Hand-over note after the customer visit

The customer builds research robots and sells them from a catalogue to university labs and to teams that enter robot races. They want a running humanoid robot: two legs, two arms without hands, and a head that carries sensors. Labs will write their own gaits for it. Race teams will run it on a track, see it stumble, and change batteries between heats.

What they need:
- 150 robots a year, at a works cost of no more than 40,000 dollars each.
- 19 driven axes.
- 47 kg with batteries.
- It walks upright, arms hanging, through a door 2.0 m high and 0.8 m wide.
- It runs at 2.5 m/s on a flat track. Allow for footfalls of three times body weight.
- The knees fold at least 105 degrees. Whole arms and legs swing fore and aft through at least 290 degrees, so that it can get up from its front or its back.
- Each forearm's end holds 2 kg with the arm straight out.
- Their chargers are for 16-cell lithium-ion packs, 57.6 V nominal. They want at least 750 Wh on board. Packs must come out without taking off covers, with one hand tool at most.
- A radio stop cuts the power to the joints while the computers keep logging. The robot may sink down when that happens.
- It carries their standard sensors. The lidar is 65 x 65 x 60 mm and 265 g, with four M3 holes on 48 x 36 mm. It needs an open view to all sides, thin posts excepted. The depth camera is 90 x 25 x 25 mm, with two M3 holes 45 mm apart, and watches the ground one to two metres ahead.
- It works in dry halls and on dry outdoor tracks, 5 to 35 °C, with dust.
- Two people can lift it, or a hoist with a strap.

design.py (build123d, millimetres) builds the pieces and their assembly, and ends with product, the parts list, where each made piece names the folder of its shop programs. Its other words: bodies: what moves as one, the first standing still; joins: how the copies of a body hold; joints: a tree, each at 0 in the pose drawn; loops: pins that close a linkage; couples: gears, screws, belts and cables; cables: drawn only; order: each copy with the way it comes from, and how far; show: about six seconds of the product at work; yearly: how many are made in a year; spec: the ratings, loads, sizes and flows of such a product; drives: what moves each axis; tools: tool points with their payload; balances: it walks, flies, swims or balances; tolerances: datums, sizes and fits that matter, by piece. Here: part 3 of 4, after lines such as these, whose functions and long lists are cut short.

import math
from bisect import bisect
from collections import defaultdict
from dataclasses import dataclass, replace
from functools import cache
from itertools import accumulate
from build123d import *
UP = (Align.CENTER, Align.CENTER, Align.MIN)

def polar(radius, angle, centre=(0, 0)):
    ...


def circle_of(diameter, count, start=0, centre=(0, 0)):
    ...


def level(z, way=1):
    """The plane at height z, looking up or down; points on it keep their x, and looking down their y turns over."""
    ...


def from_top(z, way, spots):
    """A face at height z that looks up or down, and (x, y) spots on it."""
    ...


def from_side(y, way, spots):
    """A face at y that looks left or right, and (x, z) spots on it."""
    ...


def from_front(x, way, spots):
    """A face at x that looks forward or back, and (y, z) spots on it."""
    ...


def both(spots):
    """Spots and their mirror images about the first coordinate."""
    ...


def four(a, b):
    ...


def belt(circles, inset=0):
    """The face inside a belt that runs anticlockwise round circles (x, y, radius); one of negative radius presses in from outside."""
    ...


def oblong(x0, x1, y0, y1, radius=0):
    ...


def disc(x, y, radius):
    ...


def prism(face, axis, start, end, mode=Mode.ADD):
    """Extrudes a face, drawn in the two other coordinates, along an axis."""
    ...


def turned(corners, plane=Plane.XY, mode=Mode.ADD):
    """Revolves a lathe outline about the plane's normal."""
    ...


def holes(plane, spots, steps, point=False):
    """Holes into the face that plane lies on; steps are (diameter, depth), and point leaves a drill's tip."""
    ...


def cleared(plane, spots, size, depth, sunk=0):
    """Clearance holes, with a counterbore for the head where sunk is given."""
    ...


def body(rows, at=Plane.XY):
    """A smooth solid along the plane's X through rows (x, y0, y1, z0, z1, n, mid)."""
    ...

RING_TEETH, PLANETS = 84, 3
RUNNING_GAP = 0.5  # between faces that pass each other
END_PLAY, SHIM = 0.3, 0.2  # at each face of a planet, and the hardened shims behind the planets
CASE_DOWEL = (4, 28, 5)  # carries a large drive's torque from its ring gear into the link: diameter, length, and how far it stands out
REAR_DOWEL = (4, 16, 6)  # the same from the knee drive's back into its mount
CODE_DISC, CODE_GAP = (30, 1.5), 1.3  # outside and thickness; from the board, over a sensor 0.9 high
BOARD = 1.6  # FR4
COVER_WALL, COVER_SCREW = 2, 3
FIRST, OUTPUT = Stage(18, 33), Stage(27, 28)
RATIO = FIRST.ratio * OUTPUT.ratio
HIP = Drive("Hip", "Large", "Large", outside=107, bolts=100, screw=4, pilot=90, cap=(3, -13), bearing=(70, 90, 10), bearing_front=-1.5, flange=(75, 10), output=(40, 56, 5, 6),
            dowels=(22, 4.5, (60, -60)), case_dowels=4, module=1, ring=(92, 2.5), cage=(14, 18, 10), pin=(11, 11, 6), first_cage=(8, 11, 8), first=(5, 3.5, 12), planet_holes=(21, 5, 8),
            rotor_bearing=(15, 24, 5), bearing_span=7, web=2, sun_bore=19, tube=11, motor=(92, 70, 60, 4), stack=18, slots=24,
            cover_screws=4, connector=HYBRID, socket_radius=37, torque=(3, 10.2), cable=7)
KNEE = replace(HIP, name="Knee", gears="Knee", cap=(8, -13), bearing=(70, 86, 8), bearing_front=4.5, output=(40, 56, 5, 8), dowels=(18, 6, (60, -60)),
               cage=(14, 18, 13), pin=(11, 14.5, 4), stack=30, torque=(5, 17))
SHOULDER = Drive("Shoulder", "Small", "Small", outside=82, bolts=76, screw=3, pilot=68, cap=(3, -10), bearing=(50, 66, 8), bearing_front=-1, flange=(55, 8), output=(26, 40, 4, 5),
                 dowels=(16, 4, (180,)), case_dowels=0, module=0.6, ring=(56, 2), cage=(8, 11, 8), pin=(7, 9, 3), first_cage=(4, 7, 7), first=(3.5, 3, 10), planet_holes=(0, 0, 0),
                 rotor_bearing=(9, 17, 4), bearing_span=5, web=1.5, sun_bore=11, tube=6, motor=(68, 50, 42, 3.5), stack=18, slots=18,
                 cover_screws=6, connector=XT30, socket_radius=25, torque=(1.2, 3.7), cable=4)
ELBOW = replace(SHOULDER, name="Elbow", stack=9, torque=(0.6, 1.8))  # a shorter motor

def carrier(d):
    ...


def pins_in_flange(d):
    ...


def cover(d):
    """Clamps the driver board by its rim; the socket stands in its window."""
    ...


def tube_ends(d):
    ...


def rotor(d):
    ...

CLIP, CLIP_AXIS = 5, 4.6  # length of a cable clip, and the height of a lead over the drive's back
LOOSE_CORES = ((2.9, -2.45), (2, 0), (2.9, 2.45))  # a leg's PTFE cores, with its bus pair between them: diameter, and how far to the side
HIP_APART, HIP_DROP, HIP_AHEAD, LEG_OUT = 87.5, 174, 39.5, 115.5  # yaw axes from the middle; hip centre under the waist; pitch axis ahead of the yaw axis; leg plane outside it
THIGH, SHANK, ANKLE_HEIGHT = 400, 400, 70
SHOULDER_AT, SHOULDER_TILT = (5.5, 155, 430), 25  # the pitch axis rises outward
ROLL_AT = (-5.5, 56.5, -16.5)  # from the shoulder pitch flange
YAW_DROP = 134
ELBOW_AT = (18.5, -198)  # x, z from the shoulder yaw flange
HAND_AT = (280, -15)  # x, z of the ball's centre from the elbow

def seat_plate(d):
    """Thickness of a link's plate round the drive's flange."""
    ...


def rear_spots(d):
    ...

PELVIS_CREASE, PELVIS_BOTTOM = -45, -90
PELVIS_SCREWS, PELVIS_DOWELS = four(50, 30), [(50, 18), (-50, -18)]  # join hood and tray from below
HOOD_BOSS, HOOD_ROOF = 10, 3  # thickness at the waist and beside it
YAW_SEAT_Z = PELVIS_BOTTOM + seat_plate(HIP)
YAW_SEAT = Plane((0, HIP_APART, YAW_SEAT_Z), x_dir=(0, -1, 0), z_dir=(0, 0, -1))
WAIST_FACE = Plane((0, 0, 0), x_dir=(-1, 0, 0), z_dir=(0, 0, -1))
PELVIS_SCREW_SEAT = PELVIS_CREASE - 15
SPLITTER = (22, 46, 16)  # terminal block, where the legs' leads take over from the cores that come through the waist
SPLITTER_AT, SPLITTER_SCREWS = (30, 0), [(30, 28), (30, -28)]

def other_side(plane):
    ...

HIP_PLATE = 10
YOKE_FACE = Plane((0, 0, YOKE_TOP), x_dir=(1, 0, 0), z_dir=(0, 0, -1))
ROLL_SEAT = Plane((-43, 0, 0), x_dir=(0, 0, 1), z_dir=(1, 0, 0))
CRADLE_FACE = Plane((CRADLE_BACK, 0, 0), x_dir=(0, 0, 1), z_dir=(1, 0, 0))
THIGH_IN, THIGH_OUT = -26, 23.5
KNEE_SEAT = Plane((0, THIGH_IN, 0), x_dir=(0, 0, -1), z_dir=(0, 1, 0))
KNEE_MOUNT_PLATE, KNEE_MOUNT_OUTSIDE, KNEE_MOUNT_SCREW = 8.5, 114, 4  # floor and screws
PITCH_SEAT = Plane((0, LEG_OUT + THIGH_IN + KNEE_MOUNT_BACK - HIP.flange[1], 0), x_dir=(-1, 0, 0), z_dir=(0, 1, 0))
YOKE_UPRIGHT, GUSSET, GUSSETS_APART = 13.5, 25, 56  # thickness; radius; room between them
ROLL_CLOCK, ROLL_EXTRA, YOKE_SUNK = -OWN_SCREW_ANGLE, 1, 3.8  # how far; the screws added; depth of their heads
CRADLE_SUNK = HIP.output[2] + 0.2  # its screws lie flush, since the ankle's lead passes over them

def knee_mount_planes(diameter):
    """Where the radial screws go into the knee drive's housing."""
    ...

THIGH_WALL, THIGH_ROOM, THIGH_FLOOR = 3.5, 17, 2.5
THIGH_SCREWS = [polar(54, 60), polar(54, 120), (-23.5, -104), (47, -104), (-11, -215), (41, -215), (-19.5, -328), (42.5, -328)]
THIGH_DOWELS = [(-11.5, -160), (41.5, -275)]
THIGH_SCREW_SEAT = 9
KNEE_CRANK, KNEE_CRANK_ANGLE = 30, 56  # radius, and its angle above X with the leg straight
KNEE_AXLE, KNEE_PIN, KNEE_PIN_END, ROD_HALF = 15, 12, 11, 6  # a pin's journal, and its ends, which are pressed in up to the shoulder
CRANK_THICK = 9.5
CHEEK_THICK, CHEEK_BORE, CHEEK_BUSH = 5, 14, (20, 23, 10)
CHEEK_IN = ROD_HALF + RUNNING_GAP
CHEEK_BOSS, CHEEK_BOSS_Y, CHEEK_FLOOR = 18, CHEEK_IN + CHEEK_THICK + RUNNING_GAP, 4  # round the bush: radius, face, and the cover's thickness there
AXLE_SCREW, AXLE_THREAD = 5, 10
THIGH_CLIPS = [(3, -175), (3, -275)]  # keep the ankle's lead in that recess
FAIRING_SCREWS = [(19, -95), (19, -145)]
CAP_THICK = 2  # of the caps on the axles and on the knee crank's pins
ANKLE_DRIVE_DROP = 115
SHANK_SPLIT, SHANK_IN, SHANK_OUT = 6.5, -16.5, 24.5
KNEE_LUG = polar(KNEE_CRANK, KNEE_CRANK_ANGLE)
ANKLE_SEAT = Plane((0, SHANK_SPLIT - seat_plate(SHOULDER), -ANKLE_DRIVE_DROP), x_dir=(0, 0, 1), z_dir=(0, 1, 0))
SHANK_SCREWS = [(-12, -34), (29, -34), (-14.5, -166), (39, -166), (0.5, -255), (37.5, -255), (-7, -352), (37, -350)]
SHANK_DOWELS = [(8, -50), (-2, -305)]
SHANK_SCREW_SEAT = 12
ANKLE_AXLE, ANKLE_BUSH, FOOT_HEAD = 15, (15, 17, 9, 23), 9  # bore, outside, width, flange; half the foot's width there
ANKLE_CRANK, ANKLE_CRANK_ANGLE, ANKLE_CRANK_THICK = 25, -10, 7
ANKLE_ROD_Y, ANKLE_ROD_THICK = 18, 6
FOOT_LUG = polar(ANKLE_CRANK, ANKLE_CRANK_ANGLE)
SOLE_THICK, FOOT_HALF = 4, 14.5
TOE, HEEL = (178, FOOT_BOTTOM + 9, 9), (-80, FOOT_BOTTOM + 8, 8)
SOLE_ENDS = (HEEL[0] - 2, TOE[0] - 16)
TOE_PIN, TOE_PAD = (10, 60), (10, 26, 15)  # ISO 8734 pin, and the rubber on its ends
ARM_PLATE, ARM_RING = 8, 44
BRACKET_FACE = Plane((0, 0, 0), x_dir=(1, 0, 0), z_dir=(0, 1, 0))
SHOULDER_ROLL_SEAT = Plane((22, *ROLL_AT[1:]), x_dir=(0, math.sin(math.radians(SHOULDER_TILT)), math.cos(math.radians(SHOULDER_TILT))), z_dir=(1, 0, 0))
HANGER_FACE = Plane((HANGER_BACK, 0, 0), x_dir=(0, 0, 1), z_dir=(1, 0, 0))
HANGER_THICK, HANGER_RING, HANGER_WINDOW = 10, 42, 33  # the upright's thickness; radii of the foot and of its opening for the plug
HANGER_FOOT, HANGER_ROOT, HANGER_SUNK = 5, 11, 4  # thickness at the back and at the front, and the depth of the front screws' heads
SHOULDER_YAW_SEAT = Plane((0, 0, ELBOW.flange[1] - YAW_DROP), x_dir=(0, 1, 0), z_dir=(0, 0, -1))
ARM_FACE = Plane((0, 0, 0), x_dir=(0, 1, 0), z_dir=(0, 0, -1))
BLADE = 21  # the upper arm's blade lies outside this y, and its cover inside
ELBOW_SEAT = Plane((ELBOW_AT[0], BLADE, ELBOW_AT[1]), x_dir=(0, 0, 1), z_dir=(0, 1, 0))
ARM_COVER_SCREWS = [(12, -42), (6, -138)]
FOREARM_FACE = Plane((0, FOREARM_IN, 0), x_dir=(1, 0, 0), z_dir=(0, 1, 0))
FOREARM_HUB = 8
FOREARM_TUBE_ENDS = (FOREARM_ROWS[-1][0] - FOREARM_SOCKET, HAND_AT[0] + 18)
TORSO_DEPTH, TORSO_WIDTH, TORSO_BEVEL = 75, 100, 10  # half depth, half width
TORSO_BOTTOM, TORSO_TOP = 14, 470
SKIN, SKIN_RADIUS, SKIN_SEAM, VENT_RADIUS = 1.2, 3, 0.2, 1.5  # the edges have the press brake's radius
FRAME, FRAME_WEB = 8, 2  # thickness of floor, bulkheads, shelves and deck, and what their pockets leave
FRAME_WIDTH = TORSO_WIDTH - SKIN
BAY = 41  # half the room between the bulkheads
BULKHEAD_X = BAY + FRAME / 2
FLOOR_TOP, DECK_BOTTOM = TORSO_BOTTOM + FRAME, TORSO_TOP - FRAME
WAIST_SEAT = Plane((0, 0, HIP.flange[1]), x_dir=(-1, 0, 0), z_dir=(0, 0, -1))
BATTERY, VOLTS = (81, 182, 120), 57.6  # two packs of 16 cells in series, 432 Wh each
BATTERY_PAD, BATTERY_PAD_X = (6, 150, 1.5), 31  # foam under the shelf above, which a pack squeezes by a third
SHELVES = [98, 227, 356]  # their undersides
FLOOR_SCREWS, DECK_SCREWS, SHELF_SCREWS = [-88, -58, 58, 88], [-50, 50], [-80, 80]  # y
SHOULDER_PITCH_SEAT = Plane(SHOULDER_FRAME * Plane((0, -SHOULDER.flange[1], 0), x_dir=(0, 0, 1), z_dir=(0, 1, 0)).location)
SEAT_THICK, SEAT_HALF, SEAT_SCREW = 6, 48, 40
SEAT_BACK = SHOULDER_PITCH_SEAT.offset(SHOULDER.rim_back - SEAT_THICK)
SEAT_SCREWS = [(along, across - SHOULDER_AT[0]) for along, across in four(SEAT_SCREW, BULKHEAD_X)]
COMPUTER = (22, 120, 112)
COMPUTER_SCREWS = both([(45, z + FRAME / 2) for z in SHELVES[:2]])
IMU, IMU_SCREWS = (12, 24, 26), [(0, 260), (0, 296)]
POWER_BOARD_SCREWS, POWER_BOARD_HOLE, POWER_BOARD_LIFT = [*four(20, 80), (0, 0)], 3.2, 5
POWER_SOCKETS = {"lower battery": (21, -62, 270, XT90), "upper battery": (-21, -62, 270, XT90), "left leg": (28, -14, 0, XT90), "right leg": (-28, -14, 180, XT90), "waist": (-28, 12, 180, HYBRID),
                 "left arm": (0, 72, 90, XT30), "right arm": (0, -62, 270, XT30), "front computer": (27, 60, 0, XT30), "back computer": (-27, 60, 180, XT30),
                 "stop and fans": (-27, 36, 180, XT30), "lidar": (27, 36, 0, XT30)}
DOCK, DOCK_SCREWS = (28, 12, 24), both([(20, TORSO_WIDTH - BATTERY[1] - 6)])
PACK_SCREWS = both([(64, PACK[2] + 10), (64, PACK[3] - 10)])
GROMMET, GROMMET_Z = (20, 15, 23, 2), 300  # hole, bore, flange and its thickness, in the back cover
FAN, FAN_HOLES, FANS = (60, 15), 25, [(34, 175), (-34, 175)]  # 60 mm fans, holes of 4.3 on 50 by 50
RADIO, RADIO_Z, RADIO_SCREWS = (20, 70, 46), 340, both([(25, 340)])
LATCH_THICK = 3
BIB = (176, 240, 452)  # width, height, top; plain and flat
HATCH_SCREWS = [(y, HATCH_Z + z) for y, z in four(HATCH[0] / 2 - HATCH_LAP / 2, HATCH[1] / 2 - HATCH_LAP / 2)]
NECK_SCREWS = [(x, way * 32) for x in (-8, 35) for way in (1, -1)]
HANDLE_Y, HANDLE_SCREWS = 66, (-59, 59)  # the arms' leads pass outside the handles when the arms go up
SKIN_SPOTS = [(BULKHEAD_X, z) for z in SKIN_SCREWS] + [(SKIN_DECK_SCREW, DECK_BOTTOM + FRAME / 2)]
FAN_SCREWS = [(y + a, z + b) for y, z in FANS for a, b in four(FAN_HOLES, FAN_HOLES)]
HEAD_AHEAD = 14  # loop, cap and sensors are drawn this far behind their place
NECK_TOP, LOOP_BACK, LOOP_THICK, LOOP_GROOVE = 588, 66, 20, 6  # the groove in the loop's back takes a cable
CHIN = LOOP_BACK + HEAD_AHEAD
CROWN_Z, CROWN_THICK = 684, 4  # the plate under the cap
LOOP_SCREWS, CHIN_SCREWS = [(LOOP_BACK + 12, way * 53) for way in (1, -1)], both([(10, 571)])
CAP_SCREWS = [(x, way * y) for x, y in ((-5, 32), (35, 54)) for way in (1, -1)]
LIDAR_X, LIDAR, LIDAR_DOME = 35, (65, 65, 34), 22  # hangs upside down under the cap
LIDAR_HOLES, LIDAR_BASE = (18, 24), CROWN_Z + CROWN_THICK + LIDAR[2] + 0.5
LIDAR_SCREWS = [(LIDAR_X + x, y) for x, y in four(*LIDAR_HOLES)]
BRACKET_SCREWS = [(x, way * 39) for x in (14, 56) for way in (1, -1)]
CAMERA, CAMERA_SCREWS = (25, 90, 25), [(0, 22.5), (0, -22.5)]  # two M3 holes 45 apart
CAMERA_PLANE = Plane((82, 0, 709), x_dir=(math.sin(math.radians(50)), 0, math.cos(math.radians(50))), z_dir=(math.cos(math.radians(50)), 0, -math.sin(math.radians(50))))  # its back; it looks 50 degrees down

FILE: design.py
def make_battery():
    """Its outer end lies at y = 0, with a grip and the raised tab of its catch; the dock's pins enter its inner end."""
    with BuildPart() as battery:
        prism(oblong(-BATTERY[0] / 2, BATTERY[0] / 2, 0, BATTERY[2], 6), "Y", -BATTERY[1], 0)
        prism(oblong(-26, 26, 70, 92, 6), "Y", -14, 0, Mode.SUBTRACT)
        prism(oblong(-14, 14, 54, 64, 3), "Y", 0, 3)
        prism(oblong(-10, 10, 8, 18, 2), "Y", -BATTERY[1], 8 - BATTERY[1], Mode.SUBTRACT)
        holes(*from_side(0, 1, [(x, 104) for x in (-15, -5, 5, 15)]), [(4, 0.6)])
    return battery.part


def make_battery_dock():
    with BuildPart() as dock:
        prism(oblong(-DOCK[0] / 2, DOCK[0] / 2, -DOCK[1], 0), "Z", 0, DOCK[2])
        prism(oblong(-25, 25, -DOCK[1], 0, 2), "Z", 0, 3)
        prism(oblong(-10, 10, 8, 18, 2), "Y", 0, 7)
        cleared(level(3), both([(DOCK_SCREWS[0][0], -DOCK[1] / 2)]), 3, 3)
    return dock.part


def eared_box(size, ears, fins=0):
    """A housed unit on z = 0, with a lug 2 thick at each of its screws."""
    with BuildPart() as unit:
        prism(oblong(-size[0] / 2, size[0] / 2, -size[1] / 2, size[1] / 2, 3), "Z", 0, size[2])
        for x, y in ears:
            prism(belt([(x, y, 4), (x, y / 2, 4)]), "Z", 0, 2)
        for k in range(fins):
            x = (k - (fins - 1) / 2) * 8
            prism(oblong(x - 2.5, x + 2.5, -size[1], size[1]), "Z", size[2] - 7, size[2], Mode.SUBTRACT)
        cleared(level(2), ears, 3, 2)
    return unit.part


COMPUTER_Z = sum(z for _, z in COMPUTER_SCREWS) / 4
IMU_Z = sum(z for _, z in IMU_SCREWS) / 2


def make_computer():
    return eared_box((*COMPUTER[1:], COMPUTER[0]), [(y, z - COMPUTER_Z) for y, z in COMPUTER_SCREWS], fins=13)


def make_inertial_sensor():
    return eared_box((*IMU[1:], IMU[0]), [(y, z - IMU_Z) for y, z in IMU_SCREWS])


def make_splitter():
    return eared_box(SPLITTER, [(x - SPLITTER_AT[0], y) for x, y in SPLITTER_SCREWS])


def make_radio_stop():
    with BuildPart() as radio:
        prism(oblong(-RADIO[1] / 2, RADIO[1] / 2, -RADIO[2] / 2, RADIO[2] / 2, 4), "Z", 0, RADIO[0])
        holes(level(0, -1), [(y, 0) for y, _ in RADIO_SCREWS], [(3, 8)])
    return radio.part


def make_fan():
    side, thick = FAN
    with BuildPart() as fan:
        prism(oblong(-side / 2, side / 2, -side / 2, side / 2, 4), "Z", 0, thick)
        holes(level(thick), [(0, 0)], [(side - 3, thick)])
        holes(level(thick), four(FAN_HOLES, FAN_HOLES), [(4.3, thick)])
        prism(disc(0, 0, 13), "Z", 0, thick - 1)
        for x, y in circle_of(side - 2, 4, 0):
            prism(belt([(0, 0, 1.5), (x, y, 0.8)]), "Z", 0, 2)
        with Locations((0, 0, thick / 2 + 0.5)):
            with PolarLocations(19, 7):
                Box(17, 12, 1, rotation=(40, 0, 0))
    return fan.part


def make_grommet():
    """The sheet's outer face lies on z = 0."""
    hole, bore, flange, lip = GROMMET
    with BuildPart() as grommet:
        turned([(bore, lip), (flange, lip, 0.8), (flange, 0), (hole, 0), (hole, -SKIN), (flange, -SKIN), (flange, -SKIN - lip, 0.8), (bore, -SKIN - lip)])
    return grommet.part


def make_battery_pad():
    with BuildPart() as pad:
        Box(*BATTERY_PAD, align=UP)
    return pad.part


def make_race_bib():
    with BuildPart() as bib:
        prism(oblong(-BIB[0] / 2, BIB[0] / 2, -BIB[1], 0, 3), "Z", 0, 0.4)
    return bib.part


# ---------------------------------------------------------------- where each copy stands, what holds it, and when it goes in
PLACES, BODIES, PIECES = defaultdict(list), defaultdict(list), {}
JOINS, JOINTS, COUPLES, DRIVES, LOOPS, CABLES = [], [], [], [], [], []
X, Y, Z = Vector(1, 0, 0), Vector(0, 1, 0), Vector(0, 0, 1)
OVER = Rot(180, 0, 0)
EFFICIENCY = 0.94


def put(piece, body, place):
    PLACES[piece].append(place)
    BODIES[body].append(f"{piece}-{len(PLACES[piece])}")
    return BODIES[body][-1]


def copies(piece, shape):
    return [place * shape for place in PLACES[piece]]


def point(frame, *at):
    return [round(v, 4) for v in (frame * Pos(*at)).position]


def along(frame, direction):
    return [round(v, 6) for v in (frame * Pos(direction)).position - frame.position]


def step(what, frame=None, direction=Z, travel=40):
    """One step of the order of assembly: what comes in, and from where."""
    return {"put": what if isinstance(what, list) else [what], **({"from": along(frame, direction), "travel": travel} if frame else {})}


def group(name, steps, frame, direction, travel):
    return [{"group": name, "steps": steps}, step("@" + name, frame, direction, travel)]


def screws(size, length, body, face, spots, kind="Screw", beyond=6):
    """Screws whose heads bear on the face, which looks along its own Z. Machine screws are set with thread locker, left undrawn"""
    return step([put(f"{kind} {'' if kind.startswith('Tapping') else 'M'}{size}x{length}", body, face * Pos(*spot)) for spot in spots], face, Z, length + beyond)


def screws_on(frame, body, size, length, face, kind="Screw"):
    """The same on a face of a link, given with its spots."""
    return screws(size, length, body, frame * face[0].location, face[1], kind)


def longest(most):
    return max(length for length in (6, 8, 10, 12, 14, 16, 18, 20, 22, 25, 30, 35) if length <= most + 0.01)


def hinge(name, on, moves, frame, axis=Z, **more):
    JOINTS.append({"name": name, "type": "hinge", "on": on, "moves": moves, "at": point(frame, 0, 0, 0), "axis": along(frame, axis), **more})


class Joint:
    """One drive in its place. case: its frame on the fixed body; out: the frame of what its output carries; clips: the ways that clipped leads leave its plug;
    clock: how far its housing is turned under its cover; extra: how many of its own screws give way to mounting screws; threaded: wires pass through its tube."""

    def __init__(self, name, d, fixed, moving, case, out, held_at="front", output_joint=None, reverse=False, clips=(), lead=None, clock=0, extra=0, threaded=False):
        axis = next(joint["axis"] for joint in JOINTS if joint["name"] == (output_joint or name))
        sense, x = round(Vector(axis).dot(Vector(along(case, Z)))) * (-1 if reverse else 1), Vector(along(case.inverse() * out, X))
        turn, (_, _, speed, most) = math.degrees(math.atan2(x.Y, x.X)), AXIS[name.removeprefix("left ").removeprefix("right ")]
        self.clips, self.lead, self.shell, self.extra, self.threaded = [angle % 360 for angle in clips], lead or d.cable, case * Rot(0, 0, clock), extra, threaded
        self.name, self.d, self.fixed, self.moving, self.case, self.out = name, d, fixed, moving, case, case * Rot(0, 0, turn)
        self.face, self.size, self.gears, self.family = self.out * Pos(0, 0, d.flange[1]), d.name + " ", d.gears + " ", d.family + " "
        first_turn = turn * OUTPUT.ratio + 180 / OUTPUT.sun
        self.first, self.shaft = case * Rot(0, 0, first_turn), case * Rot(0, 0, first_turn * FIRST.ratio)
        self.rear, self.follows, self.sense = case * Pos(0, 0, d.rim_back) * OVER, output_joint or name, sense
        self.steps = self.output_stage(turn) + self.first_stage(first_turn) + self.motor(held_at) + self.electronics(held_at)
        rated, peak = (round(t * RATIO * EFFICIENCY) for t in d.torque)
        DRIVES.append({"joint": name, "by": [self.stator, self.rotor], "rated": rated, "peak": min(peak, most), "speed": round(math.degrees(speed)), "brake": False})

    def couple(self, body, on, frame, ratio, *between, drive=None):
        """Gears a body to the joint, or to another drive."""
        hinge(body, on, body, frame)
        COUPLES.append({"follows": body, "drive": drive or self.follows, "ratio": ratio if drive else self.sense * ratio, "between": list(between), "planet": True})

    def planets(self, piece, cage, carrier, frame, stage, front, turn, ratio):
        """Three planets on their needles; their carrier stands at turn, and runs at ratio times the joint's speed."""
        cages, wheels, roll = [], [], -RING_TEETH / stage.planet
        for k in range(PLANETS):
            body, pin = f"{self.name} {piece.partition(' ')[2]} {k + 1}", frame * Rot(0, 0, k * 360 / PLANETS) * Pos(self.d.module * stage.centres, 0, front)
            cages.append(put(cage, carrier, pin * Pos(0, 0, -END_PLAY / 2) * OVER))
            wheels.append(put(piece, body, pin * Rot(0, 0, turn * roll)))
            self.couple(body, carrier, pin, ratio * roll, wheels[k], self.ring)
        return wheels, [step(cages, self.case, -Z, 36), step(wheels, self.case, -Z, 36)]

    def output_stage(self, turn):
        d, case, out, fixed, moving, gears = self.d, self.case, self.out, self.fixed, self.moving, self.gears
        self.cap, self.ring = put(gears + "cap", fixed, self.shell), put(gears + "ring gear", fixed, self.shell)
        seal = put(self.family + "seal", fixed, case * Pos(0, 0, d.cap[0] - 3))
        races = [put(gears + "output bearing outer", fixed, case * Pos(0, 0, d.bearing_back)), put(gears + "output bearing inner", moving, out * Pos(0, 0, d.bearing_back))]
        carrier, self.flange = put(gears + "carrier", moving, out), put(gears + "output flange", moving, out)
        dowels = [put(gears + "dowel", moving, out * Pos(*spot, d.dowel_end)) for spot in d.dowel_spots]
        pins = [put(gears + "planet pin", moving, out * Pos(*spot, d.carrier_back + d.pin[1]) * OVER) for spot in d.planet_spots]
        self.wheels, planets = self.planets(gears + "output planet", gears + "planet needle bearing", moving, out, OUTPUT, d.planet_front, turn, 1)
        # The inner ring sits only snug on the carrier; the next link's screws clamp it
        JOINS.extend([[races[1], carrier, "press"], [self.flange, carrier, "press"], [seal, self.cap, "press"], *[[dowel, part, "press"] for dowel in dowels for part in (self.flange, carrier)]])
        JOINS.extend([pin, part, "press"] for pin in pins for part in [carrier] + [self.flange] * pins_in_flange(d))
        self.dowels = step(dowels, case, Z, 24)
        return [step(carrier), step(races, case, Z, 14), step(self.cap, case, Z, 26), step(self.flange, case, Z, 36), step(seal, case, Z, 16), self.dowels, step(pins, case, -Z, 18),
                step(self.ring, case, -Z, 34), *planets]

    def first_stage(self, turn):
        d, case, family, body = self.d, self.case, self.family, self.name + " first carrier"
        face = self.first * Pos(0, 0, d.first_carrier_front)
        carrier, shim, sun = put(family + "first carrier", body, face), put(family + "stage shim", body, face), put(self.gears + "output sun", body, self.first * Pos(0, 0, d.planet_front))
        pins = [put(family + "first pin", body, face * Pos(*spot) * OVER) for spot in d.first_spots]
        self.couple(body, self.moving, case, -OUTPUT.planet / OUTPUT.sun, sun, self.wheels[0], drive=self.name + " output planet 1")
        self.first_wheels, planets = self.planets(family + "first planet", family + "first needle bearing", body, self.first, FIRST, d.first_front, turn, OUTPUT.ratio)
        JOINS.extend([[sun, carrier, "glue"], *[[pin, carrier, "press"] for pin in pins]])
        return [*group(body, [step(carrier), step(pins, case, -Z, 8), step(sun, case, Z, 8), step(shim, case, Z, 16)], case, -Z, 34), *planets]

    def motor(self, held_at):
        d, case, fixed, size, family, spinning = self.d, self.case, self.fixed, self.size, self.family, self.name + " rotor"
        shaft, hub, self.rotor = (put(size + piece, spinning, self.shaft) for piece in ("sun shaft", "rotor hub", "rotor"))
        spacer, magnet = put(family + "rotor spacer", spinning, case * Pos(0, 0, d.boss_back - RUNNING_GAP)), put(family + "rotor magnet", spinning, self.shaft * Pos(0, 0, d.board_front + CODE_GAP))
        self.housing, self.stator, self.windings = put(size + "housing", fixed, self.shell), put(size + "stator", fixed, case), put(size + "windings", fixed, case)
        shield, shim = put(family + "end shield", fixed, case * Pos(0, 0, d.shield_front)), put(family + "floor shim", fixed, case * Pos(0, 0, d.shield_floor))
        balls = [[put(family + "rotor bearing outer", fixed, case * Pos(0, 0, z)), put(family + "rotor bearing inner", spinning, case * Pos(0, 0, z))] for z in (d.shield_floor - d.rotor_bearing[2], d.boss_back)]
        dowels = [put("Case dowel", fixed, self.shell * Pos(*spot, CASE_DOWEL[2]) * OVER) for spot in d.case_dowel_spots]
        self.couple(spinning, fixed, case, RATIO, shaft, self.first_wheels[0])
        # The hub is pressed on with retaining compound, which carries most of the torque
        JOINS.extend([[shaft, hub, "press"], [self.rotor, hub, "glue"], [magnet, hub, "glue"], [self.stator, self.housing, "glue"], [shield, self.housing, "glue"]])
        JOINS.extend([*[[outer, shield, "press"] for outer, _ in balls], *[[inner, shaft, "press"] for _, inner in balls], *[[dowel, self.housing, "press"] for dowel in dowels]])
        # The shaft is pressed in while a tube through the empty rear seat backs the front bearing's inner ring; the rear bearing is then pressed on by both its rings.
        rotor = [step(shield), step(balls[0], case, Z, 12), step(shaft, case, Z, 46), step(balls[1], case, -Z, 40), step(spacer, case, -Z, 30), step(hub, case, -Z, 40),
                 step(self.rotor, case, -Z, 40), step(magnet, case, -Z, 8), step(shim, case, Z, 14)]
        motor = [step(self.housing), step([self.stator, self.windings], case, -Z, 50), *group(spinning, rotor, case, Z, 60)]
        return [*group(self.name + " motor", motor, case, -Z, 30), *[step(dowels, case, Z, 30)] * bool(dowels),
                screws(d.screw, longest(2.45 * d.screw - d.housing_front), fixed, self.shell, d.own_spots[self.extra:] + d.mount_spots * (held_at == "rear"))]

    def electronics(self, held_at):
        d, case, fixed, family = self.d, self.case, self.fixed, self.family
        tube = put(self.size + "cable tube", self.moving, self.out)
        magnet = put(family + "output magnet", self.moving, self.out * Pos(0, 0, d.board_back - CODE_GAP - CODE_DISC[1]))
        board = put(family + "driver board", fixed, case * Pos(0, 0, d.board_front) * OVER)
        seat = case * Pos(d.socket_radius, 0, d.board_back) * OVER
        socket = put(d.connector.name + " socket", fixed, seat)
        self.plug_place = seat * Pos(0, 0, d.connector.socket[2])
        plug = put("Knee plug" if d is KNEE else d.connector.name + " plug", fixed, self.plug_place)
        cover = put(family + "rear cover", fixed, case * Pos(0, 0, d.back - FAMILIES[d.family].back))
        pads = [put("Heat pad", fixed, case * Pos(0, 0, d.back + COVER_WALL))] if d.family == "Large" else []
        dowels = [put("Rear dowel", fixed, self.rear * Pos(*spot, REAR_DOWEL[2]) * OVER) for spot in d.case_dowel_spots * (d is KNEE)]
        bushes = [put("Tube bush" if d is HIP else "Small tube bush", self.moving, case * Pos(0, 0, z) * way) for z, way in zip(tube_ends(d), (OVER, Pos())) if self.threaded]
        clips = [put(self.clip_piece(angle), fixed, self.clip_place(angle)) for angle in self.clips]
        JOINS.extend([[tube, self.flange, "glue"], [magnet, tube, "glue"], [socket, board, "solder"], [self.windings, board, "solder"], *[[one, cover, "glue"] for one in clips + pads]])
        JOINS.extend([*[[dowel, self.housing, "press"] for dowel in dowels], *[[bush, tube, "press"] for bush in bushes]])
        JOINS.append([plug, socket, "press"])  # held by its contacts' friction, and pulled by hand
        closing = group(self.name + " cover", [step(cover), step(pads, case, Z, 8)], case, -Z, 12) if pads else [step(cover, case, -Z, 12)]
        return [step(tube, case, -Z, 90), *group(self.name + " board", [step(board), step(socket, case, -Z, 8)], case, -Z, 20), step(magnet, case, -Z, 10), *closing,
                screws(COVER_SCREW, 8, fixed, self.rear, d.cover_spots[1::3] if held_at == "rear" else d.cover_spots, "Button screw"), *[step(dowels, case, -Z, 14)] * bool(dowels),
                *[step(bush, case, way, 20) for bush, way in zip(bushes, (-Z, Z))], step([plug, *clips], case, -Z, 10 if d is KNEE else 5)]

    def fitted(self, direction, travel):
        """The closed drive goes into its link."""
        return group(self.name + " drive", self.steps, self.case, direction, travel)

    def mount_screws(self, under_head=None):
        """Through the link, the cap and the ring gear into the housing."""
        d = self.d
        under_head = under_head or seat_plate(d) - d.screw - 0.2
        return screws(d.screw, longest(under_head - d.housing_front + 2.45 * d.screw), self.fixed, self.shell * Pos(0, 0, under_head), d.mount_spots + d.own_spots[:self.extra])

    def output_screws(self, under_head, kind="Screw"):
        """Through the next link and the flange into the carrier."""
        return screws(self.d.output[2], longest(under_head + self.d.flange[1] - self.d.carrier_back), self.moving, self.face * Pos(0, 0, under_head), self.d.output_spots, kind)

    def rear_screws(self, thick, side=0):
        """Through the link and the rear cover into the housing; all of them, or those on one side."""
        return screws(COVER_SCREW, longest(thick + COVER_WALL + 7), self.fixed, self.rear * Pos(0, 0, thick), [(x, y) for x, y in rear_spots(self.d) if y * side >= 0])

    def plug_face(self, angle):
        """A frame where a lead leaves the plug, with X along the lead: outward at 0, inward at 180, or to a side."""
        return self.plug_place * Rot(0, 0, angle) * Pos(self.d.connector.plug[angle % 180 != 0] / 2, 0, self.d.connector.plug[2] / 2)

    def clip_piece(self, angle):
        """What goes from a large drive's plug into its tube is loose cores."""
        return "Core clip" if self.threaded and self.d is HIP and angle == 180 else f"{'Cable' if angle else 'Raised cable'} clip {self.lead}"

    def clip_place(self, angle):
        """On the cover's back; the outward one stands on its rim."""
        beyond = 1 if angle else self.d.pilot / 2 - self.d.socket_radius - self.d.connector.plug[0] / 2 + 0.8
        return self.plug_face(angle) * Pos(beyond + CLIP / 2, 0, -CLIP_AXIS - COVER_WALL * (not angle))

    def port(self, angle):
        """A lead's first points: at the plug, and past its clip."""
        face, angle = self.plug_face(angle), angle % 360
        runs = [0] + [(face.inverse() * self.clip_place(angle)).position.X + CLIP / 2] * (angle in self.clips)
        return [[self.fixed, point(face, run, 0, 0), Vector(along(face, X))] for run in runs]

    def behind(self, x, y, high, *direction):
        """A lead's point so high over the drive's back, with the way that it runs there."""
        return [self.fixed, point(self.case, x, y, self.d.back - high), Vector(along(self.case, Vector(direction).normalized()))]

    def through(self):
        """A lead's points at the two ends of the tube, where it crosses the joint on its axis."""
        return [[body, point(self.case, 0, 0, z), Vector(along(self.case, Z))] for body, z in ((self.fixed, self.d.back - 2), (self.moving, tube_ends(self.d)[1] + 3))]


DOWEL_LENGTH = 12
FAMILIES = {"Large": HIP, "Small": SHOULDER}
GEARS = {**FAMILIES, "Knee": KNEE}


# Each axis of the left side: its direction, its range in degrees, its speed in rad/s and its peak in N m. Roll and yaw are mirrored on the right.
AXIS = {"waist": (Z, (-134.7, 134.7), 23, 220), "hip yaw": (Z, (-24.6, 24.6), 23, 220), "hip roll": (X, (-24.6, 24.6), 23, 220), "hip pitch": (Y, (-180, 145), 23, 220),
        "knee": (Y, (-14.9, 117.5), 14, 360), "ankle": (Y, (-49.9, 29.8), 9, 59), "shoulder pitch": (Y, (-164, 164), 9, 75), "shoulder roll": (X, (-19, 178), 9, 75),
        "shoulder yaw": (Z, (-74, 255), 20, 36), "elbow": (Y, (-71.6, 149.5), 20, 36)}
HEADING = 10
POSE = {"waist": 4,
        "left hip yaw": 3, "left hip roll": -8, "left hip pitch": 9, "left knee": 85, "left ankle": 12,
        "right hip yaw": 10, "right hip roll": 1, "right hip pitch": -68, "right knee": 56, "right ankle": -25,
        "left shoulder pitch": -28, "left shoulder roll": 17, "left shoulder yaw": -32, "left elbow": 21,
        "right shoulder pitch": 44, "right shoulder roll": -23, "right shoulder yaw": 22, "right elbow": 12}
SIDES = {"left": 1, "right": -1}


def chain():
    """Joint, the link that it stands on, the link that it moves, and its place in the first."""
    links = [("waist", "pelvis", "torso", Pos())]
    for side, k in SIDES.items():
        limbs = [("hip yaw", "pelvis", "yoke", Pos(0, k * HIP_APART, -HIP_DROP)), ("hip roll", "yoke", "cradle", Pos(HIP_AHEAD, 0, 0)), ("hip pitch", "cradle", "thigh", Pos(0, k * LEG_OUT, 0)),
                 ("knee", "thigh", "shank", Pos(0, 0, -THIGH)), ("ankle", "shank", "foot", Pos(0, 0, -SHANK)),
                 ("shoulder pitch", "torso", "shoulder", Pos(SHOULDER_AT[0], k * SHOULDER_AT[1], SHOULDER_AT[2]) * Rot(k * SHOULDER_TILT, 0, 0)),
                 ("shoulder roll", "shoulder", "hanger", Pos(ROLL_AT[0], k * ROLL_AT[1], ROLL_AT[2]) * Rot(-k * SHOULDER_TILT, 0, 0)),
                 ("shoulder yaw", "hanger", "upper arm", Pos(0, 0, -YAW_DROP)), ("elbow", "upper arm", "forearm", Pos(ELBOW_AT[0], 0, ELBOW_AT[1]))]
        links += [(f"{side} {joint}", on if on in ("pelvis", "torso") else f"{side} {on}", f"{side} {moves}", at) for joint, on, moves, at in limbs]
    return links


def posed(root):
    frames = {"pelvis": root}
    for joint, on, moves, at in chain():
        frames[moves] = frames[on] * at * Location((0, 0, 0), AXIS[joint.removeprefix("left ").removeprefix("right ")][0], POSE[joint])
    return frames


def lowest(frames):
    corners, foot = [(SOLE_ENDS[0] + 6, way * (FOOT_HALF - 8), -ANKLE_HEIGHT) for way in (1, -1)], frames["right foot"]
    return min(point(foot, *corner)[2] for corner in corners) - 6 * math.hypot(along(foot, X)[2], along(foot, Y)[2])


FACING = Rot(0, 0, HEADING - 90)
FRAMES = posed(Pos(0, 0, -lowest(posed(FACING))) * FACING)
HEAD_FRAME = FRAMES["torso"] * Pos(HEAD_AHEAD, 0, 0)
BODIES["pelvis"] = []
for joint, on, moves, _ in chain():
    direction, (low, high), *_ = AXIS[joint.removeprefix("left ").removeprefix("right ")]
    low, high = (-high, -low) if joint.startswith("right") and direction != Y else (low, high)
    hinge(joint, on, moves, FRAMES[moves], direction, range=[round(low - POSE[joint], 1), round(high - POSE[joint], 1)])


class Side:
    """Puts what is drawn for the left side on either side."""

    def __init__(self, side):
        self.side, self.k, self.title = side, SIDES[side], side.capitalize()

    def body(self, link):
        return link if link in ("pelvis", "torso") else f"{self.side} {link}"

    def frame(self, link, plane=None):
        return FRAMES[self.body(link)] * ((plane if self.k > 0 else other_side(plane)).location if plane else Pos())

    def put(self, piece, link, plane=None):
        return put(piece, self.body(link), self.frame(link, plane))

    def across(self, link, x, y, z, way=1):
        """A frame at that point whose Z looks outward, or inward."""
        return self.frame(link, Plane((x, y, z), x_dir=(1, 0, 0), z_dir=(0, way, 0)))

    def screws(self, link, size, length, y, way, spots, kind="Screw"):
        return screws_on(self.frame(link), self.body(link), size, length, from_side(self.k * y, self.k * way, spots), kind)

    def joint(self, name, d, fixed, moving, seat, face, **more):
        return Joint(f"{self.side} {name}", d, self.body(fixed), self.body(moving), self.frame(fixed, seat), self.frame(moving, face), **more)

    def via(self, link, x, y, z, *direction):
        frame = self.frame(link)
        return [self.body(link), point(frame, x, self.k * y, z), Vector(along(frame, Vector(direction[0], self.k * direction[1], direction[2]).normalized()))]


def parallelogram(s, name, upper, lower, drop, radius, angle, rod_y):
    """The crank on the drive, which turns as the lower link does, and the rod to that link's lug, which stays parallel to the upper link."""
    crank, rod = f"{name} crank", f"{name} rod"
    lug = polar(radius, angle - POSE[s.body(name)])
    FRAMES[s.body(crank)] = s.frame(upper) * Pos(0, 0, -drop) * Rot(0, POSE[s.body(name)] - angle, 0)
    FRAMES[s.body(rod)] = s.frame(upper) * Pos(lug[0], s.k * rod_y, lug[1] - drop)
    hinge(s.body(crank), s.body(upper), s.body(crank), s.frame(crank), Y)
    hinge(s.body(rod), s.body(crank), s.body(rod), s.frame(rod), Y)
    LOOPS.append({"between": [s.body(rod), s.body(lower)], "at": point(s.frame(lower), polar(radius, angle)[0], s.k * rod_y, polar(radius, angle)[1]), "axis": along(s.frame(lower), Y)})


def bushed_rod(s, name, length, thick, way=1):
    link, title = f"{name} rod", name.capitalize()
    rod = put(f"{title} rod", s.body(link), s.frame(link) * Plane((0, 0, 0), x_dir=(0, 0, -1), z_dir=(0, way, 0)).location)
    bushes = [put(f"{title} rod bush", s.body(link), s.across(link, 0, -thick / 2, z)) for z in (0, -length)]
    JOINS.extend([bush, rod, "press"] for bush in bushes)
    return [step(rod), step(bushes, s.across(link, 0, 0, 0), Z, thick + 2)]


def pinned(s, piece, link, into, x, y, z):
    pin = put(piece, s.body(link), s.across(link, x, y, z))
    JOINS.append([pin, into, "press"])
    return pin

def axle_steps(s, piece, link, z, inner, outer):
    """The axle comes from outside; its cap and screw draw the two halves in by 0.1, and clamp it there."""
    out = s.across(link, 0, 0, 0)
    return [step(put(piece, s.body(link), s.across(link, 0, outer, z, -1)), out, Z, 55), step(put("Axle cap", s.body(link), s.across(link, 0, inner, z, -1)), out, -Z, 6),
            s.screws(link, AXLE_SCREW, 10, inner - CAP_THICK, -1, [(0, z)], "Button screw")]


def cheek_steps(s):
    """The cheek goes on without force, since the drive's bearing lies behind the crank."""
    link, face, spots = "knee crank", CHEEK_IN + CHEEK_THICK, both([(KNEE_CRANK, 0)])
    out, caps = s.across(link, 0, 0, 0), [put("Axle cap", s.body(link), s.across(link, x, face, z)) for x, z in spots]
    return [step(put("Crank cheek", s.body(link), s.across(link, 0, CHEEK_IN, 0)), out, Z, 20), step(caps, out, Z, 12), s.screws(link, AXLE_SCREW, 10, face + CAP_THICK, 1, spots, "Button screw")]


def foot_steps(s):
    foot, out = s.put("Foot", "foot"), s.across("foot", 0, 0, 0)
    sole = s.put("Sole", "foot", level(-ANKLE_HEIGHT))
    bushes = [put("Ankle bush", s.body("foot"), s.across("foot", 0, way * FOOT_HEAD, 0, way)) for way in (1, -1)]
    pin = pinned(s, "Foot pin", "foot", foot, FOOT_LUG[0], -FOOT_HEAD, FOOT_LUG[1])
    bar = pinned(s, "Toe pin", "foot", foot, TOE[0], -TOE_PIN[1] / 2, TOE[1])
    pads = [put("Toe pad", s.body("foot"), s.across("foot", TOE[0], way * FOOT_HALF, TOE[1], way)) for way in (1, -1)]
    JOINS.extend([[sole, foot, "glue"], *[[pad, bar, "glue"] for pad in pads], *[[bush, foot, "press"] for bush in bushes]])
    return [step(foot), step(sole, s.frame("foot"), -Z, 10), step([bushes[0], pin, bar], out, Z, 62), step(pads[0], out, Z, 20), step([pads[1], bushes[1]], out, -Z, 20)]


def shank_steps(s):
    """The lower leg is built aside, lying on its inner half, with the knee rod in it."""
    out = s.across("shank", 0, 0, 0)
    shank, cover = s.put(f"{s.title} shank", "shank"), s.put(f"{s.title} shank cover", "shank")
    parallelogram(s, "ankle", "shank", "foot", ANKLE_DRIVE_DROP, ANKLE_CRANK, ANKLE_CRANK_ANGLE, ANKLE_ROD_Y)
    face = Plane((0, ANKLE_SEAT.origin.Y + SHOULDER.flange[1], 0), x_dir=(1, 0, 0), z_dir=(0, 1, 0))
    s.ankle = s.joint("ankle", SHOULDER, "shank", "ankle crank", ANKLE_SEAT, face, output_joint=s.body("ankle crank"), clips=[0], lead=HIP.cable)
    crank = s.put("Ankle crank", "ankle crank", face)
    crank_pin = pinned(s, "Ankle crank pin", "ankle crank", crank, ANKLE_CRANK, face.origin.Y, 0)
    bushes = [pinned(s, "Knee bush", "shank", half, 0, y, 0) for half, y in ((shank, SHANK_IN), (cover, SHANK_SPLIT))]
    pins = [pinned(s, "Knee pin", "shank", shank, KNEE_LUG[0], -CHEEK_IN - CRANK_THICK, KNEE_LUG[1]), *[pinned(s, "Cover dowel", "shank", shank, x, SHANK_SPLIT - 6, z) for x, z in SHANK_DOWELS]]
    JOINS.append([pins[0], cover, "press"])
    return [step(shank), step([bushes[0], *pins], out, Z, 36), *s.ankle.fitted(-Z, 34), s.ankle.mount_screws(),
            *group(s.body("ankle crank"), [step(crank), step(crank_pin, out, Z, 16)], out, Z, 10), s.ankle.output_screws(ANKLE_CRANK_THICK - SHOULDER.output[2] - 0.1),
            *group(s.body("foot"), foot_steps(s), out, Z, 36),
            *group(s.body("ankle rod"), bushed_rod(s, "ankle", SHANK - ANKLE_DRIVE_DROP, ANKLE_ROD_THICK, s.k), out, Z, 12), *group(s.body("knee rod"), bushed_rod(s, "knee", THIGH, 2 * ROD_HALF), out, Z, 26),
            *group(s.body("shank cover"), [step(cover), step(bushes[1], out, Z, 20)], out, Z, 20), s.screws("shank", 3, 12, SHANK_SCREW_SEAT, 1, SHANK_SCREWS),
            *axle_steps(s, "Ankle axle", "shank", -SHANK, SHANK_IN, SHANK_OUT)]


def hip_steps(s):
    turned_over = Plane(CRADLE_FACE.origin, x_dir=(0, 0, s.k), z_dir=(1, 0, 0))
    s.roll = s.joint("hip roll", HIP, "yoke", "cradle", ROLL_SEAT, turned_over, clips=[90 * s.k, 180], clock=ROLL_CLOCK, extra=ROLL_EXTRA)
    s.mount = Plane((0, THIGH_IN, 0), x_dir=KNEE_SEAT.x_dir, z_dir=KNEE_SEAT.z_dir)
    s.pitch = s.joint("hip pitch", HIP, "cradle", "thigh", PITCH_SEAT, s.mount, clips=[0, 180], threaded=True)
    cradle = put("Hip cradle", s.body("cradle"), s.frame("cradle") * Rot(90 - 90 * s.k, 0, 0))
    *pitch, plug = (one for one in s.pitch.steps if one is not s.pitch.dowels)  # it slides in from the front, past the other hip, and gets its dowels then
    return [step(s.put("Hip yoke", "yoke"), s.frame("yoke"), -Z, 30), s.yaw.output_screws(HIP_PLATE, "Button screw"), *s.roll.fitted(-Z, 30), s.roll.mount_screws(YOKE_UPRIGHT - YOKE_SUNK),
            step(cradle, s.frame("cradle"), X, 120), s.roll.output_screws(HIP_PLATE - CRADLE_SUNK), {"group": s.body("hip pitch drive"), "steps": pitch},
            {"put": ["@" + s.body("hip pitch drive")], "path": [along(s.pitch.case, Z * -12.2), along(s.frame("cradle"), X * 140)]}, s.pitch.mount_screws(), s.pitch.dowels], {
            "put": plug["put"], "path": [along(s.pitch.case, Z * -4), along(s.frame("cradle"), Z * -100)]}


def thigh_steps(s):
    out, body = s.across("thigh", 0, 0, 0), s.body("thigh")
    parallelogram(s, "knee", "thigh", "shank", 0, KNEE_CRANK, KNEE_CRANK_ANGLE, 0)
    face = Plane((0, THIGH_IN + KNEE.flange[1], 0), x_dir=(1, 0, 0), z_dir=(0, 1, 0))
    s.knee = s.joint("knee", KNEE, "thigh", "knee crank", KNEE_SEAT, face, output_joint=s.body("knee crank"))
    thigh, crank = s.put(f"{s.title} thigh", "thigh"), s.put("Knee crank", "knee crank", face)
    crank_pins = [pinned(s, "Knee crank pin", "knee crank", crank, way * KNEE_CRANK, face.origin.Y, 0) for way in (1, -1)]
    cover = s.put(f"{s.title} thigh cover", "thigh")
    bush = pinned(s, "Cheek bush", "thigh", cover, 0, CHEEK_BOSS_Y, 0)
    mount, grommet = s.put("Knee mount", "thigh", s.mount), s.put("Knee grommet", "thigh", s.mount)
    clips = [s.put(f"Cable clip {KNEE.cable}", "thigh", Plane((x, THIGH_IN + THIGH_FLOOR, z), x_dir=(0, 0, 1), z_dir=(0, 1, 0))) for x, z in THIGH_CLIPS]
    JOINS.extend([[grommet, mount, "glue"], *[[clip, thigh, "glue"] for clip in clips]])
    *drive, plug = s.knee.steps  # the plug is wired to the cores that come through the hip, and lies in the mount's slot until the drive comes onto it
    dowels = [pinned(s, "Cover dowel", "thigh", thigh, x, -6, z) for x, z in THIGH_DOWELS]
    washers = [put("Knee thrust washer", body, s.across("thigh", 0, y, -THIGH)) for y in (-THIGH_ROOM, THIGH_ROOM - THRUST)]
    fairing = [step(s.put(f"{s.title} cable fairing", "thigh"), out, -Z, 12), s.screws("thigh", 3, 12, THIGH_IN - 5, -1, FAIRING_SCREWS)]
    return [step(mount, out, Z, 20), s.pitch.output_screws(KNEE_MOUNT_PLATE - HIP.output[2] - 0.2), step(plug["put"], out, Z, 56),
            *group(s.body("knee drive"), drive, out, Z, 56), step(grommet, s.knee.case, X, 14),
            *[screws(KNEE_MOUNT_SCREW, 10, body, s.knee.case * plane.location, [(0, 0)], "Countersunk screw", 1) for plane in knee_mount_planes(KNEE_MOUNT_OUTSIDE)],  # the hip is turned to bring each one out from under the yoke
            *group(body, [step(thigh), step(dowels, out, Z, 14), step(clips, out, Z, 30), *fairing], out, Z, 30), s.knee.mount_screws(),
            *group(s.body("knee crank"), [step(crank), step(crank_pins, out, Z, 30)], out, Z, 24), s.knee.output_screws(CRANK_THICK - KNEE.output[2] - 0.1),
            step(washers[0], out, Z, 24), *group(s.body("shank"), shank_steps(s), out, Z, 80), step(washers[1], out, Z, 12),
            *cheek_steps(s), *group(s.body("thigh cover"), [step(cover), step(bush, out, -Z, 24)], out, Z, 30),
            s.screws("thigh", 3, 16, THIGH_SCREW_SEAT, 1, THIGH_SCREWS), *axle_steps(s, "Knee axle", "thigh", -THIGH, THIGH_IN, THIGH_OUT)]


def shoulder_seat_steps(s):
    s.swing = s.joint("shoulder pitch", SHOULDER, "torso", "shoulder", SHOULDER_PITCH_SEAT, BRACKET_FACE, held_at="rear", clips=[90 * s.k], threaded=True)
    frame = s.frame("torso", SEAT_BACK) * Rot(0, 0, 90 - 90 * s.k)
    steps = [step(put("Shoulder seat", "torso", frame)), *s.swing.fitted(Z, 14), s.swing.rear_screws(SEAT_THICK)]
    return [*group(s.body("shoulder seat"), steps, frame, Z, 30), screws(4, 12, "torso", frame * Pos(0, 0, SEAT_THICK), SEAT_SCREWS)]


def arm_steps(s):
    s.lift = s.joint("shoulder roll", SHOULDER, "shoulder", "hanger", SHOULDER_ROLL_SEAT, HANGER_FACE, clips=[90 * s.k, 180])
    s.twist = s.joint("shoulder yaw", ELBOW, "hanger", "upper arm", SHOULDER_YAW_SEAT, ARM_FACE, held_at="rear", clips=[90 * s.k, 180], threaded=True)
    s.elbow = s.joint("elbow", ELBOW, "upper arm", "forearm", ELBOW_SEAT, FOREARM_FACE, clips=[0])
    hanger = [step(s.put("Arm hanger", "hanger")), *s.twist.fitted(Z, 14), s.twist.rear_screws(HANGER_FOOT, s.k), s.twist.rear_screws(HANGER_ROOT - HANGER_SUNK, -s.k)]
    forearm, tube = s.put(f"{s.title} forearm", "forearm"), s.put("Forearm tube", "forearm", Plane((FOREARM_TUBE_ENDS[0], 0, HAND_AT[1]), z_dir=(1, 0, 0)))
    ball = s.put("Ball tip", "forearm", Plane((HAND_AT[0], 0, HAND_AT[1]), z_dir=(1, 0, 0)))
    JOINS.extend([[tube, forearm, "glue"], [ball, tube, "glue"]])
    out, ahead = s.across("upper arm", 0, 0, 0), s.frame("forearm")
    return [step(s.put(f"{s.title} shoulder bracket", "shoulder"), s.swing.case, Z, 20), s.swing.output_screws(ARM_PLATE), *s.lift.fitted(-Z, 70), s.lift.mount_screws(),
            *group(s.body("hanger"), hanger, s.frame("hanger"), X, 100), s.lift.output_screws(HANGER_THICK - 4.2),
            step(s.put(f"{s.title} upper arm", "upper arm"), s.frame("upper arm"), -Z, 20), s.twist.output_screws(ARM_PLATE), *s.elbow.fitted(-Z, 20), s.elbow.mount_screws(),
            step(s.put(f"{s.title} arm cover", "upper arm"), out, -Z, 56), s.screws("upper arm", 2.9, 13, BLADE + 4, 1, ARM_COVER_SCREWS, "Tapping screw"),
            *group(s.body("forearm"), [step(forearm), step(tube, ahead, X, 34), step(ball, ahead, X, 46)], out, Z, 60), s.elbow.output_screws(FOREARM_HUB + 2 - 5.5)]


def head_steps(torso):
    """Loop, sensors and cap are built aside, and screwed to the neck by the chin."""
    def fixed(*args):
        return screws_on(HEAD_FRAME, "torso", *args)

    top, camera = CROWN_Z + CROWN_THICK, HEAD_FRAME * CAMERA_PLANE.location
    sensors = [step(put("Sensor bracket", "torso", HEAD_FRAME)), step(put("Depth camera", "torso", camera), camera, Z, 20), fixed(3, 6, (CAMERA_PLANE.offset(-3).reverse(), CAMERA_SCREWS), "Button screw"),
               step(put("Lidar", "torso", HEAD_FRAME * Pos(LIDAR_X, 0, LIDAR_BASE)), torso, -Z, 50), fixed(3, 6, from_top(LIDAR_BASE + 3, 1, LIDAR_SCREWS), "Button screw")]
    head = [step(put("Face loop", "torso", HEAD_FRAME)), step(put("Crown plate", "torso", HEAD_FRAME), torso, Z, 10), fixed(4, 12, from_top(top, 1, LOOP_SCREWS), "Button screw"),
            *group("sensors", sensors, torso, Z, 40), fixed(2.9, 13, from_top(CROWN_Z, -1, BRACKET_SCREWS), "Tapping screw"),
            step(put("Head cap", "torso", HEAD_FRAME), torso, Z, 60), fixed(2.9, 13, from_top(CROWN_Z, -1, CAP_SCREWS), "Tapping screw")]
    return [*group("head", head, torso, X, 90), fixed(4, 18, from_front(LOOP_BACK + LOOP_THICK - 10, 1, CHIN_SCREWS))]


def deck_steps(torso):
    handles = [put("Lifting handle", "torso", torso * Pos(0, way * HANDLE_Y, TORSO_TOP)) for way in (1, -1)]
    return [step(put("Deck", "torso", torso)), step([put("Neck", "torso", torso), *handles], torso, Z, 10), screws_on(torso, "torso", 4, 16, from_top(DECK_BOTTOM, -1, NECK_SCREWS)),
            screws_on(torso, "torso", 5, 16, from_top(DECK_BOTTOM, -1, [(x, way * HANDLE_Y) for x in HANDLE_SCREWS for way in (1, -1)]))]


def upright(x, way, y=0, z=0):
    """A frame on a face of the torso that looks forward or back, with its Y up."""
    return FRAMES["torso"] * Plane((x, y, z), x_dir=(0, way, 0), z_dir=(way, 0, 0)).location


def shelf_steps(torso, z):
    steps, top = [step(put("Shelf", "torso", torso * Pos(0, 0, z)))], z + FRAME
    if z != SHELVES[0]:
        pads = [put("Battery pad", "torso", torso * Pos(way * BATTERY_PAD_X, 0, z - BATTERY_PAD[2])) for way in (1, -1)]
        JOINS.extend([pad, steps[0]["put"][0], "glue"] for pad in pads)
        steps.append(step(pads, torso, -Z, 5))
    if z != SHELVES[-1]:
        DOCKS.append(put("Battery dock", "torso", torso * Pos(0, TORSO_WIDTH - BATTERY[1], top)))
        return steps + [step(DOCKS[-1], torso, Z, 10), screws_on(torso, "torso", 3, 10, from_top(top + 3, 1, DOCK_SCREWS))]
    place = torso * Pos(0, 0, top + POWER_BOARD_LIFT)
    board = put("Power board", "torso", place)
    seats = [(place * Pos(x, y, BOARD) * Rot(0, 0, turn), connector) for x, y, turn, connector in POWER_SOCKETS.values()]
    sockets = [put(connector.name + " socket", "torso", seat) for seat, connector in seats]
    plugs = [put(connector.name + " plug", "torso", seat * Pos(0, 0, connector.socket[2])) for seat, connector in seats]
    JOINS.extend([socket, board, "solder"] for socket in sockets)
    JOINS.extend([plug, socket, "press"] for plug, socket in zip(plugs, sockets))  # held by their contacts' friction
    return steps + [step([put("Spacer", "torso", torso * Pos(*spot, top)) for spot in POWER_BOARD_SCREWS], torso, Z, 8), *group("power board", [step(board), step(sockets, torso, Z, 8)], torso, Z, 8),
                    screws(3, 12, "torso", place * Pos(0, 0, BOARD), POWER_BOARD_SCREWS), step(plugs, torso, Z, 18)]


def cover_steps(torso, way):
    frame, inside = torso * Rot(0, 0, 90 - 90 * way), upright(way * (TORSO_DEPTH - SKIN), -way)
    cover = put("Chest cover" if way > 0 else "Back cover", "torso", frame)
    steps = [step(cover)]
    if way < 0:
        fans = [put("Fan", "torso", upright(-TORSO_DEPTH, -1, y, z)) for y, z in FANS]
        grommet = put("Grommet", "torso", upright(-TORSO_DEPTH, -1, 0, GROMMET_Z))
        nuts = [put("Nut M4", "torso", upright(-TORSO_DEPTH - FAN[1], -1, *spot)) for spot in FAN_SCREWS]
        steps += [step(grommet, torso, -X, 8), step([*fans, put("Radio stop", "torso", upright(-TORSO_DEPTH, -1, 0, RADIO_Z))], torso, -X, 10), screws(3, 8, "torso", inside, RADIO_SCREWS, "Button screw"),
                  screws(4, 20, "torso", inside, FAN_SCREWS, "Button screw"), step(nuts, torso, -X, 8),
                  step(put("Back pack", "torso", upright(-TORSO_DEPTH, -1)), torso, -X, 30), screws(2.9, 9.5, "torso", inside, PACK_SCREWS, "Tapping screw")]
    else:
        bib = put("Race bib", "torso", upright(TORSO_DEPTH, 1, 0, BIB[2]))
        nuts, face = [put("Clinch nut", "torso", inside * Pos(*spot)) for spot in HATCH_SCREWS], upright(TORSO_DEPTH, 1)
        JOINS.extend([[bib, cover, "glue"], *[[nut, cover, "press"] for nut in nuts]])
        steps += [step(nuts, torso, -X, 5), step([bib, put("Service cover", "torso", face)], torso, X, 5), screws(3, 6, "torso", face * Pos(0, 0, SKIN), HATCH_SCREWS, "Button screw")]
    return [*group(cover, steps, frame, X, 90), *[screws_on(frame, "torso", 3, 8, from_side(side * TORSO_WIDTH, side, SKIN_SPOTS), "Button screw") for side in (1, -1)]]


def torso_steps():
    torso, pelvis = FRAMES["torso"], FRAMES["pelvis"]

    def fixed(*args):
        return screws_on(torso, "torso", *args)

    steps = [step(put("Torso floor", "torso", torso)), *WAIST.fitted(-Z, 30), WAIST.mount_screws(),
             step([put("Bulkhead", "torso", torso * Pos(way * BULKHEAD_X, 0, 0)) for way in (1, -1)], torso, Z, 80), fixed(4, 16, from_top(TORSO_BOTTOM, -1, both([(BULKHEAD_X, y) for y in FLOOR_SCREWS]))),
             step(put("Pelvis hood", "pelvis", pelvis), pelvis, -Z, 20), WAIST.output_screws(HOOD_BOSS)]
    for z in SHELVES:
        steps += group(f"shelf at {z}", shelf_steps(torso, z), torso, Y, 210)
    for way in (1, -1):
        steps += [fixed(4, 16, from_front(way * (BAY + FRAME), way, [(y, z + FRAME / 2) for y in SHELF_SCREWS for z in SHELVES])),
                  step(put("Computer", "torso", upright(way * (BAY + FRAME), way, 0, COMPUTER_Z)), torso, X * way, 10), fixed(3, 8, from_front(way * (BAY + FRAME + 2), way, COMPUTER_SCREWS))]
    steps += [step(put("Inertial sensor", "torso", upright(-BAY - FRAME, -1, 0, IMU_Z)), torso, -X, 10), fixed(3, 8, from_front(-BAY - FRAME - 2, -1, IMU_SCREWS)),
              *shoulder_seat_steps(LEFT), *shoulder_seat_steps(RIGHT), *group("deck", deck_steps(torso), torso, Z, 20),
              fixed(4, 12, from_top(TORSO_TOP - 4.2, 1, both([(BULKHEAD_X, y) for y in DECK_SCREWS]))), *head_steps(torso), *cover_steps(torso, 1), *cover_steps(torso, -1)]
    for z, dock in zip(SHELVES, DOCKS):
        battery = put("Battery", "torso", torso * Pos(0, TORSO_WIDTH, z + FRAME))
        JOINS.append([battery, dock, "press"])  # only plugged in; the latch keeps it there
        steps.append(step(battery, torso, Y, 190))
    return steps


def latch_steps():
    """A keeper, screwed to each shelf's end, holds the battery above it in; its foot lies under the battery, so it can't turn."""
    places = [FRAMES["torso"] * Plane((0, FRAME_WIDTH, z + FRAME / 2), x_dir=(-1, 0, 0), z_dir=(0, 1, 0)).location for z in SHELVES[:2]]
    return [one for place in places for one in (step(put("Battery latch", "torso", place), place, Z, 8), screws(4, 12, "torso", place * Pos(0, 0, LATCH_THICK + SKIN), [(0, 0)], "Button screw"))]


def pelvis_steps():
    pelvis = FRAMES["pelvis"]
    tray = put("Pelvis tray", "pelvis", pelvis)
    dowels = [put("Pelvis dowel", "pelvis", pelvis * Pos(*spot, PELVIS_CREASE - DOWEL_LENGTH / 2)) for spot in PELVIS_DOWELS]
    JOINS.extend([dowel, tray, "press"] for dowel in dowels)
    steps = [step(tray), step(dowels, pelvis, Z, 10), step(put("Splitter", "pelvis", pelvis * Pos(*SPLITTER_AT, YAW_SEAT_Z)), pelvis, Z, 45), screws_on(pelvis, "pelvis", 3, 8, from_top(YAW_SEAT_Z + 2, 1, SPLITTER_SCREWS))]
    for s in (LEFT, RIGHT):
        s.yaw = s.joint("hip yaw", HIP, "pelvis", "yoke", YAW_SEAT, YOKE_FACE, clips=[-90 * s.k])
        steps += [*s.yaw.fitted(-Z, 55), s.yaw.mount_screws()]
    return [*group("pelvis tray", steps, pelvis, -Z, 45), screws_on(pelvis, "pelvis", 5, 25, from_top(PELVIS_SCREW_SEAT, -1, PELVIS_SCREWS))]


THRUST = 0.4  # thickness of the thrust washers
LEFT, RIGHT, DOCKS = Side("left"), Side("right"), []
WAIST = Joint("waist", HIP, "torso", "pelvis", FRAMES["torso"] * WAIST_SEAT.location, FRAMES["pelvis"] * WAIST_FACE.location, reverse=True, threaded=True)
ORDER = torso_steps() + latch_steps() + pelvis_steps()
(LEFT_HIP, LEFT_PLUG), (RIGHT_HIP, RIGHT_PLUG) = hip_steps(LEFT), hip_steps(RIGHT)
ORDER += [*RIGHT_HIP, *LEFT_HIP, LEFT_PLUG, RIGHT_PLUG, *thigh_steps(LEFT), *thigh_steps(RIGHT), *arm_steps(LEFT), *arm_steps(RIGHT)]

# Rails:  57.6 V, 2 x 80 A peak, from the two packs, each with its own fuse and protection, which joins it only to a pack within 1 V; 2 x 6 mm2 each, XT90
#         drive rail, 57.6 V, precharged and then switched on the power board; the radio stop's contact opens it within 20 microseconds, and the computers stay on
#         19 V 6 A for the computers; 12 V 3 A for lidar, fans and radio stop; both behind a 5 A fuse; 5 V over USB for camera and inertial sensor
# Each motor, its thermistor and its two encoders are wired to the driver board of their own drive; there are no brakes. Every drive lead carries
# the drive rail and the RS-485 pair from the back computer, and goes on from plug to plug, spliced in each, so that a plug's contacts feed only their own drive:
#         each leg: a 50 A fuse, XT90, 2 x 4 mm2, held to 90 A peak; as loose cores through the waist's tube to the terminal block, then hip yaw, roll and pitch,
#                   as loose cores again through the pitch drive's tube, then knee and ankle
#         waist: a 30 A fuse, 2 x 4 mm2
#         each arm: a 15 A fuse, XT30, 2 x 1 mm2; shoulder pitch, through its tube to roll and yaw, and through the yaw drive's tube to the elbow
# The lidar has a 12 V lead from the power board, and an Ethernet lead to the front computer.
# Phase currents: large drives 23 A rms rated and 107 A for a tenth of a second, of which the rail gives 60 A at most; small drives 4 A and 16 A.
# Braking charges the packs. If the rail passes 72 V, as it can once it is cut off, each driver shorts its motor, which then takes the energy.
POWER_BOARD_TOP = SHELVES[-1] + FRAME + POWER_BOARD_LIFT + BOARD
THIN_LEAD = 3
CORE_BEND, LEAD_BEND = 10.5, 15  # radii of a leg's cores and of an arm's lead at the ends of a drive's tube


def cable(diameter, *points, finish="black rubber"):
    CABLES.append({"d": diameter, "finish": finish, "through": [[body, at, [round(v, 4) for v in way]] for body, at, way in points]})


def loose_cores(*points):
    """Side by side; they lie across the pelvis where they end."""
    for diameter, aside in LOOSE_CORES:
        across, before, shifted = Vector(along(FRAMES["pelvis"], Y)), points[-1][2], []
        for body, at, way in points[::-1]:
            if before.cross(way).length > 1e-3:
                across = across.rotate(Axis((0, 0, 0), before.cross(way)), before.get_angle(way))
            before, shifted = way, [[body, point(Pos(at), *(across * aside)), way], *shifted]
        cable(diameter, *shifted)


def into(points):
    return [[body, at, -way] for body, at, way in points[::-1]]


def route(s, link, *rows):
    """Points on one link, each with the way that the cable runs there."""
    return [s.via(link, *row) for row in rows]


def on_torso(*rows):
    return route(LEFT, "torso", *rows)


def plug_height(name):
    connector = POWER_SOCKETS[name][3]
    return POWER_BOARD_TOP + connector.socket[2] + connector.plug[2] / 2


def board_port(name):
    x, y, turn, connector = POWER_SOCKETS[name]
    return LEFT.via("torso", *polar(connector.plug[0] / 2, turn, (x, y)), plug_height(name), *polar(1, turn), 0)


def down_the_bay(name, way):
    """From the power board through a bulkhead's window, and down in front of it or behind it."""
    y, z = POWER_SOCKETS[name][1], plug_height(name)
    return [board_port(name), *on_torso((way * 45, y, z, way, 0, 0), (way * 67, y, z - 22, 0, 0, -1))]


def head_lead(s, deep=3):
    """Down the groove in the loop, along the neck and through the deck."""
    x = CHIN + deep
    return route(s, "torso", (x, 54.5, CROWN_Z + 4, 0, 0, -1), (x, 53.2, 644, 0, -0.03, -1), (x, 46.5, 612, 0, -0.4, -1), (x - 1, 39, 596.5, -0.2, -0.5, -1), (x - 14, 31, 578, -1, -0.2, -0.8),
                 (47 + deep, 22, 535, -0.4, -0.4, -1), (21 + deep, 5, 495, -0.5, -0.1, -1), (15 + deep, 4, DECK_BOTTOM - 4, 0, 0, -1))


# Beside the computer, under the lowest shelf, and into the waist drive's tube.
WAIST_WAY = [(62, -72, 240, 0, 0, -1), (62, -72, 116, 0, 0, -1), (64, -50, 92, 0, 1, 0), (64, -20, 92, 0, 1, 0), (44, 0, 93, -1, 0, 0), (14, 0, 93, -1, 0, 0), (1.5, 0, 80.5, 0, 0, -1)]
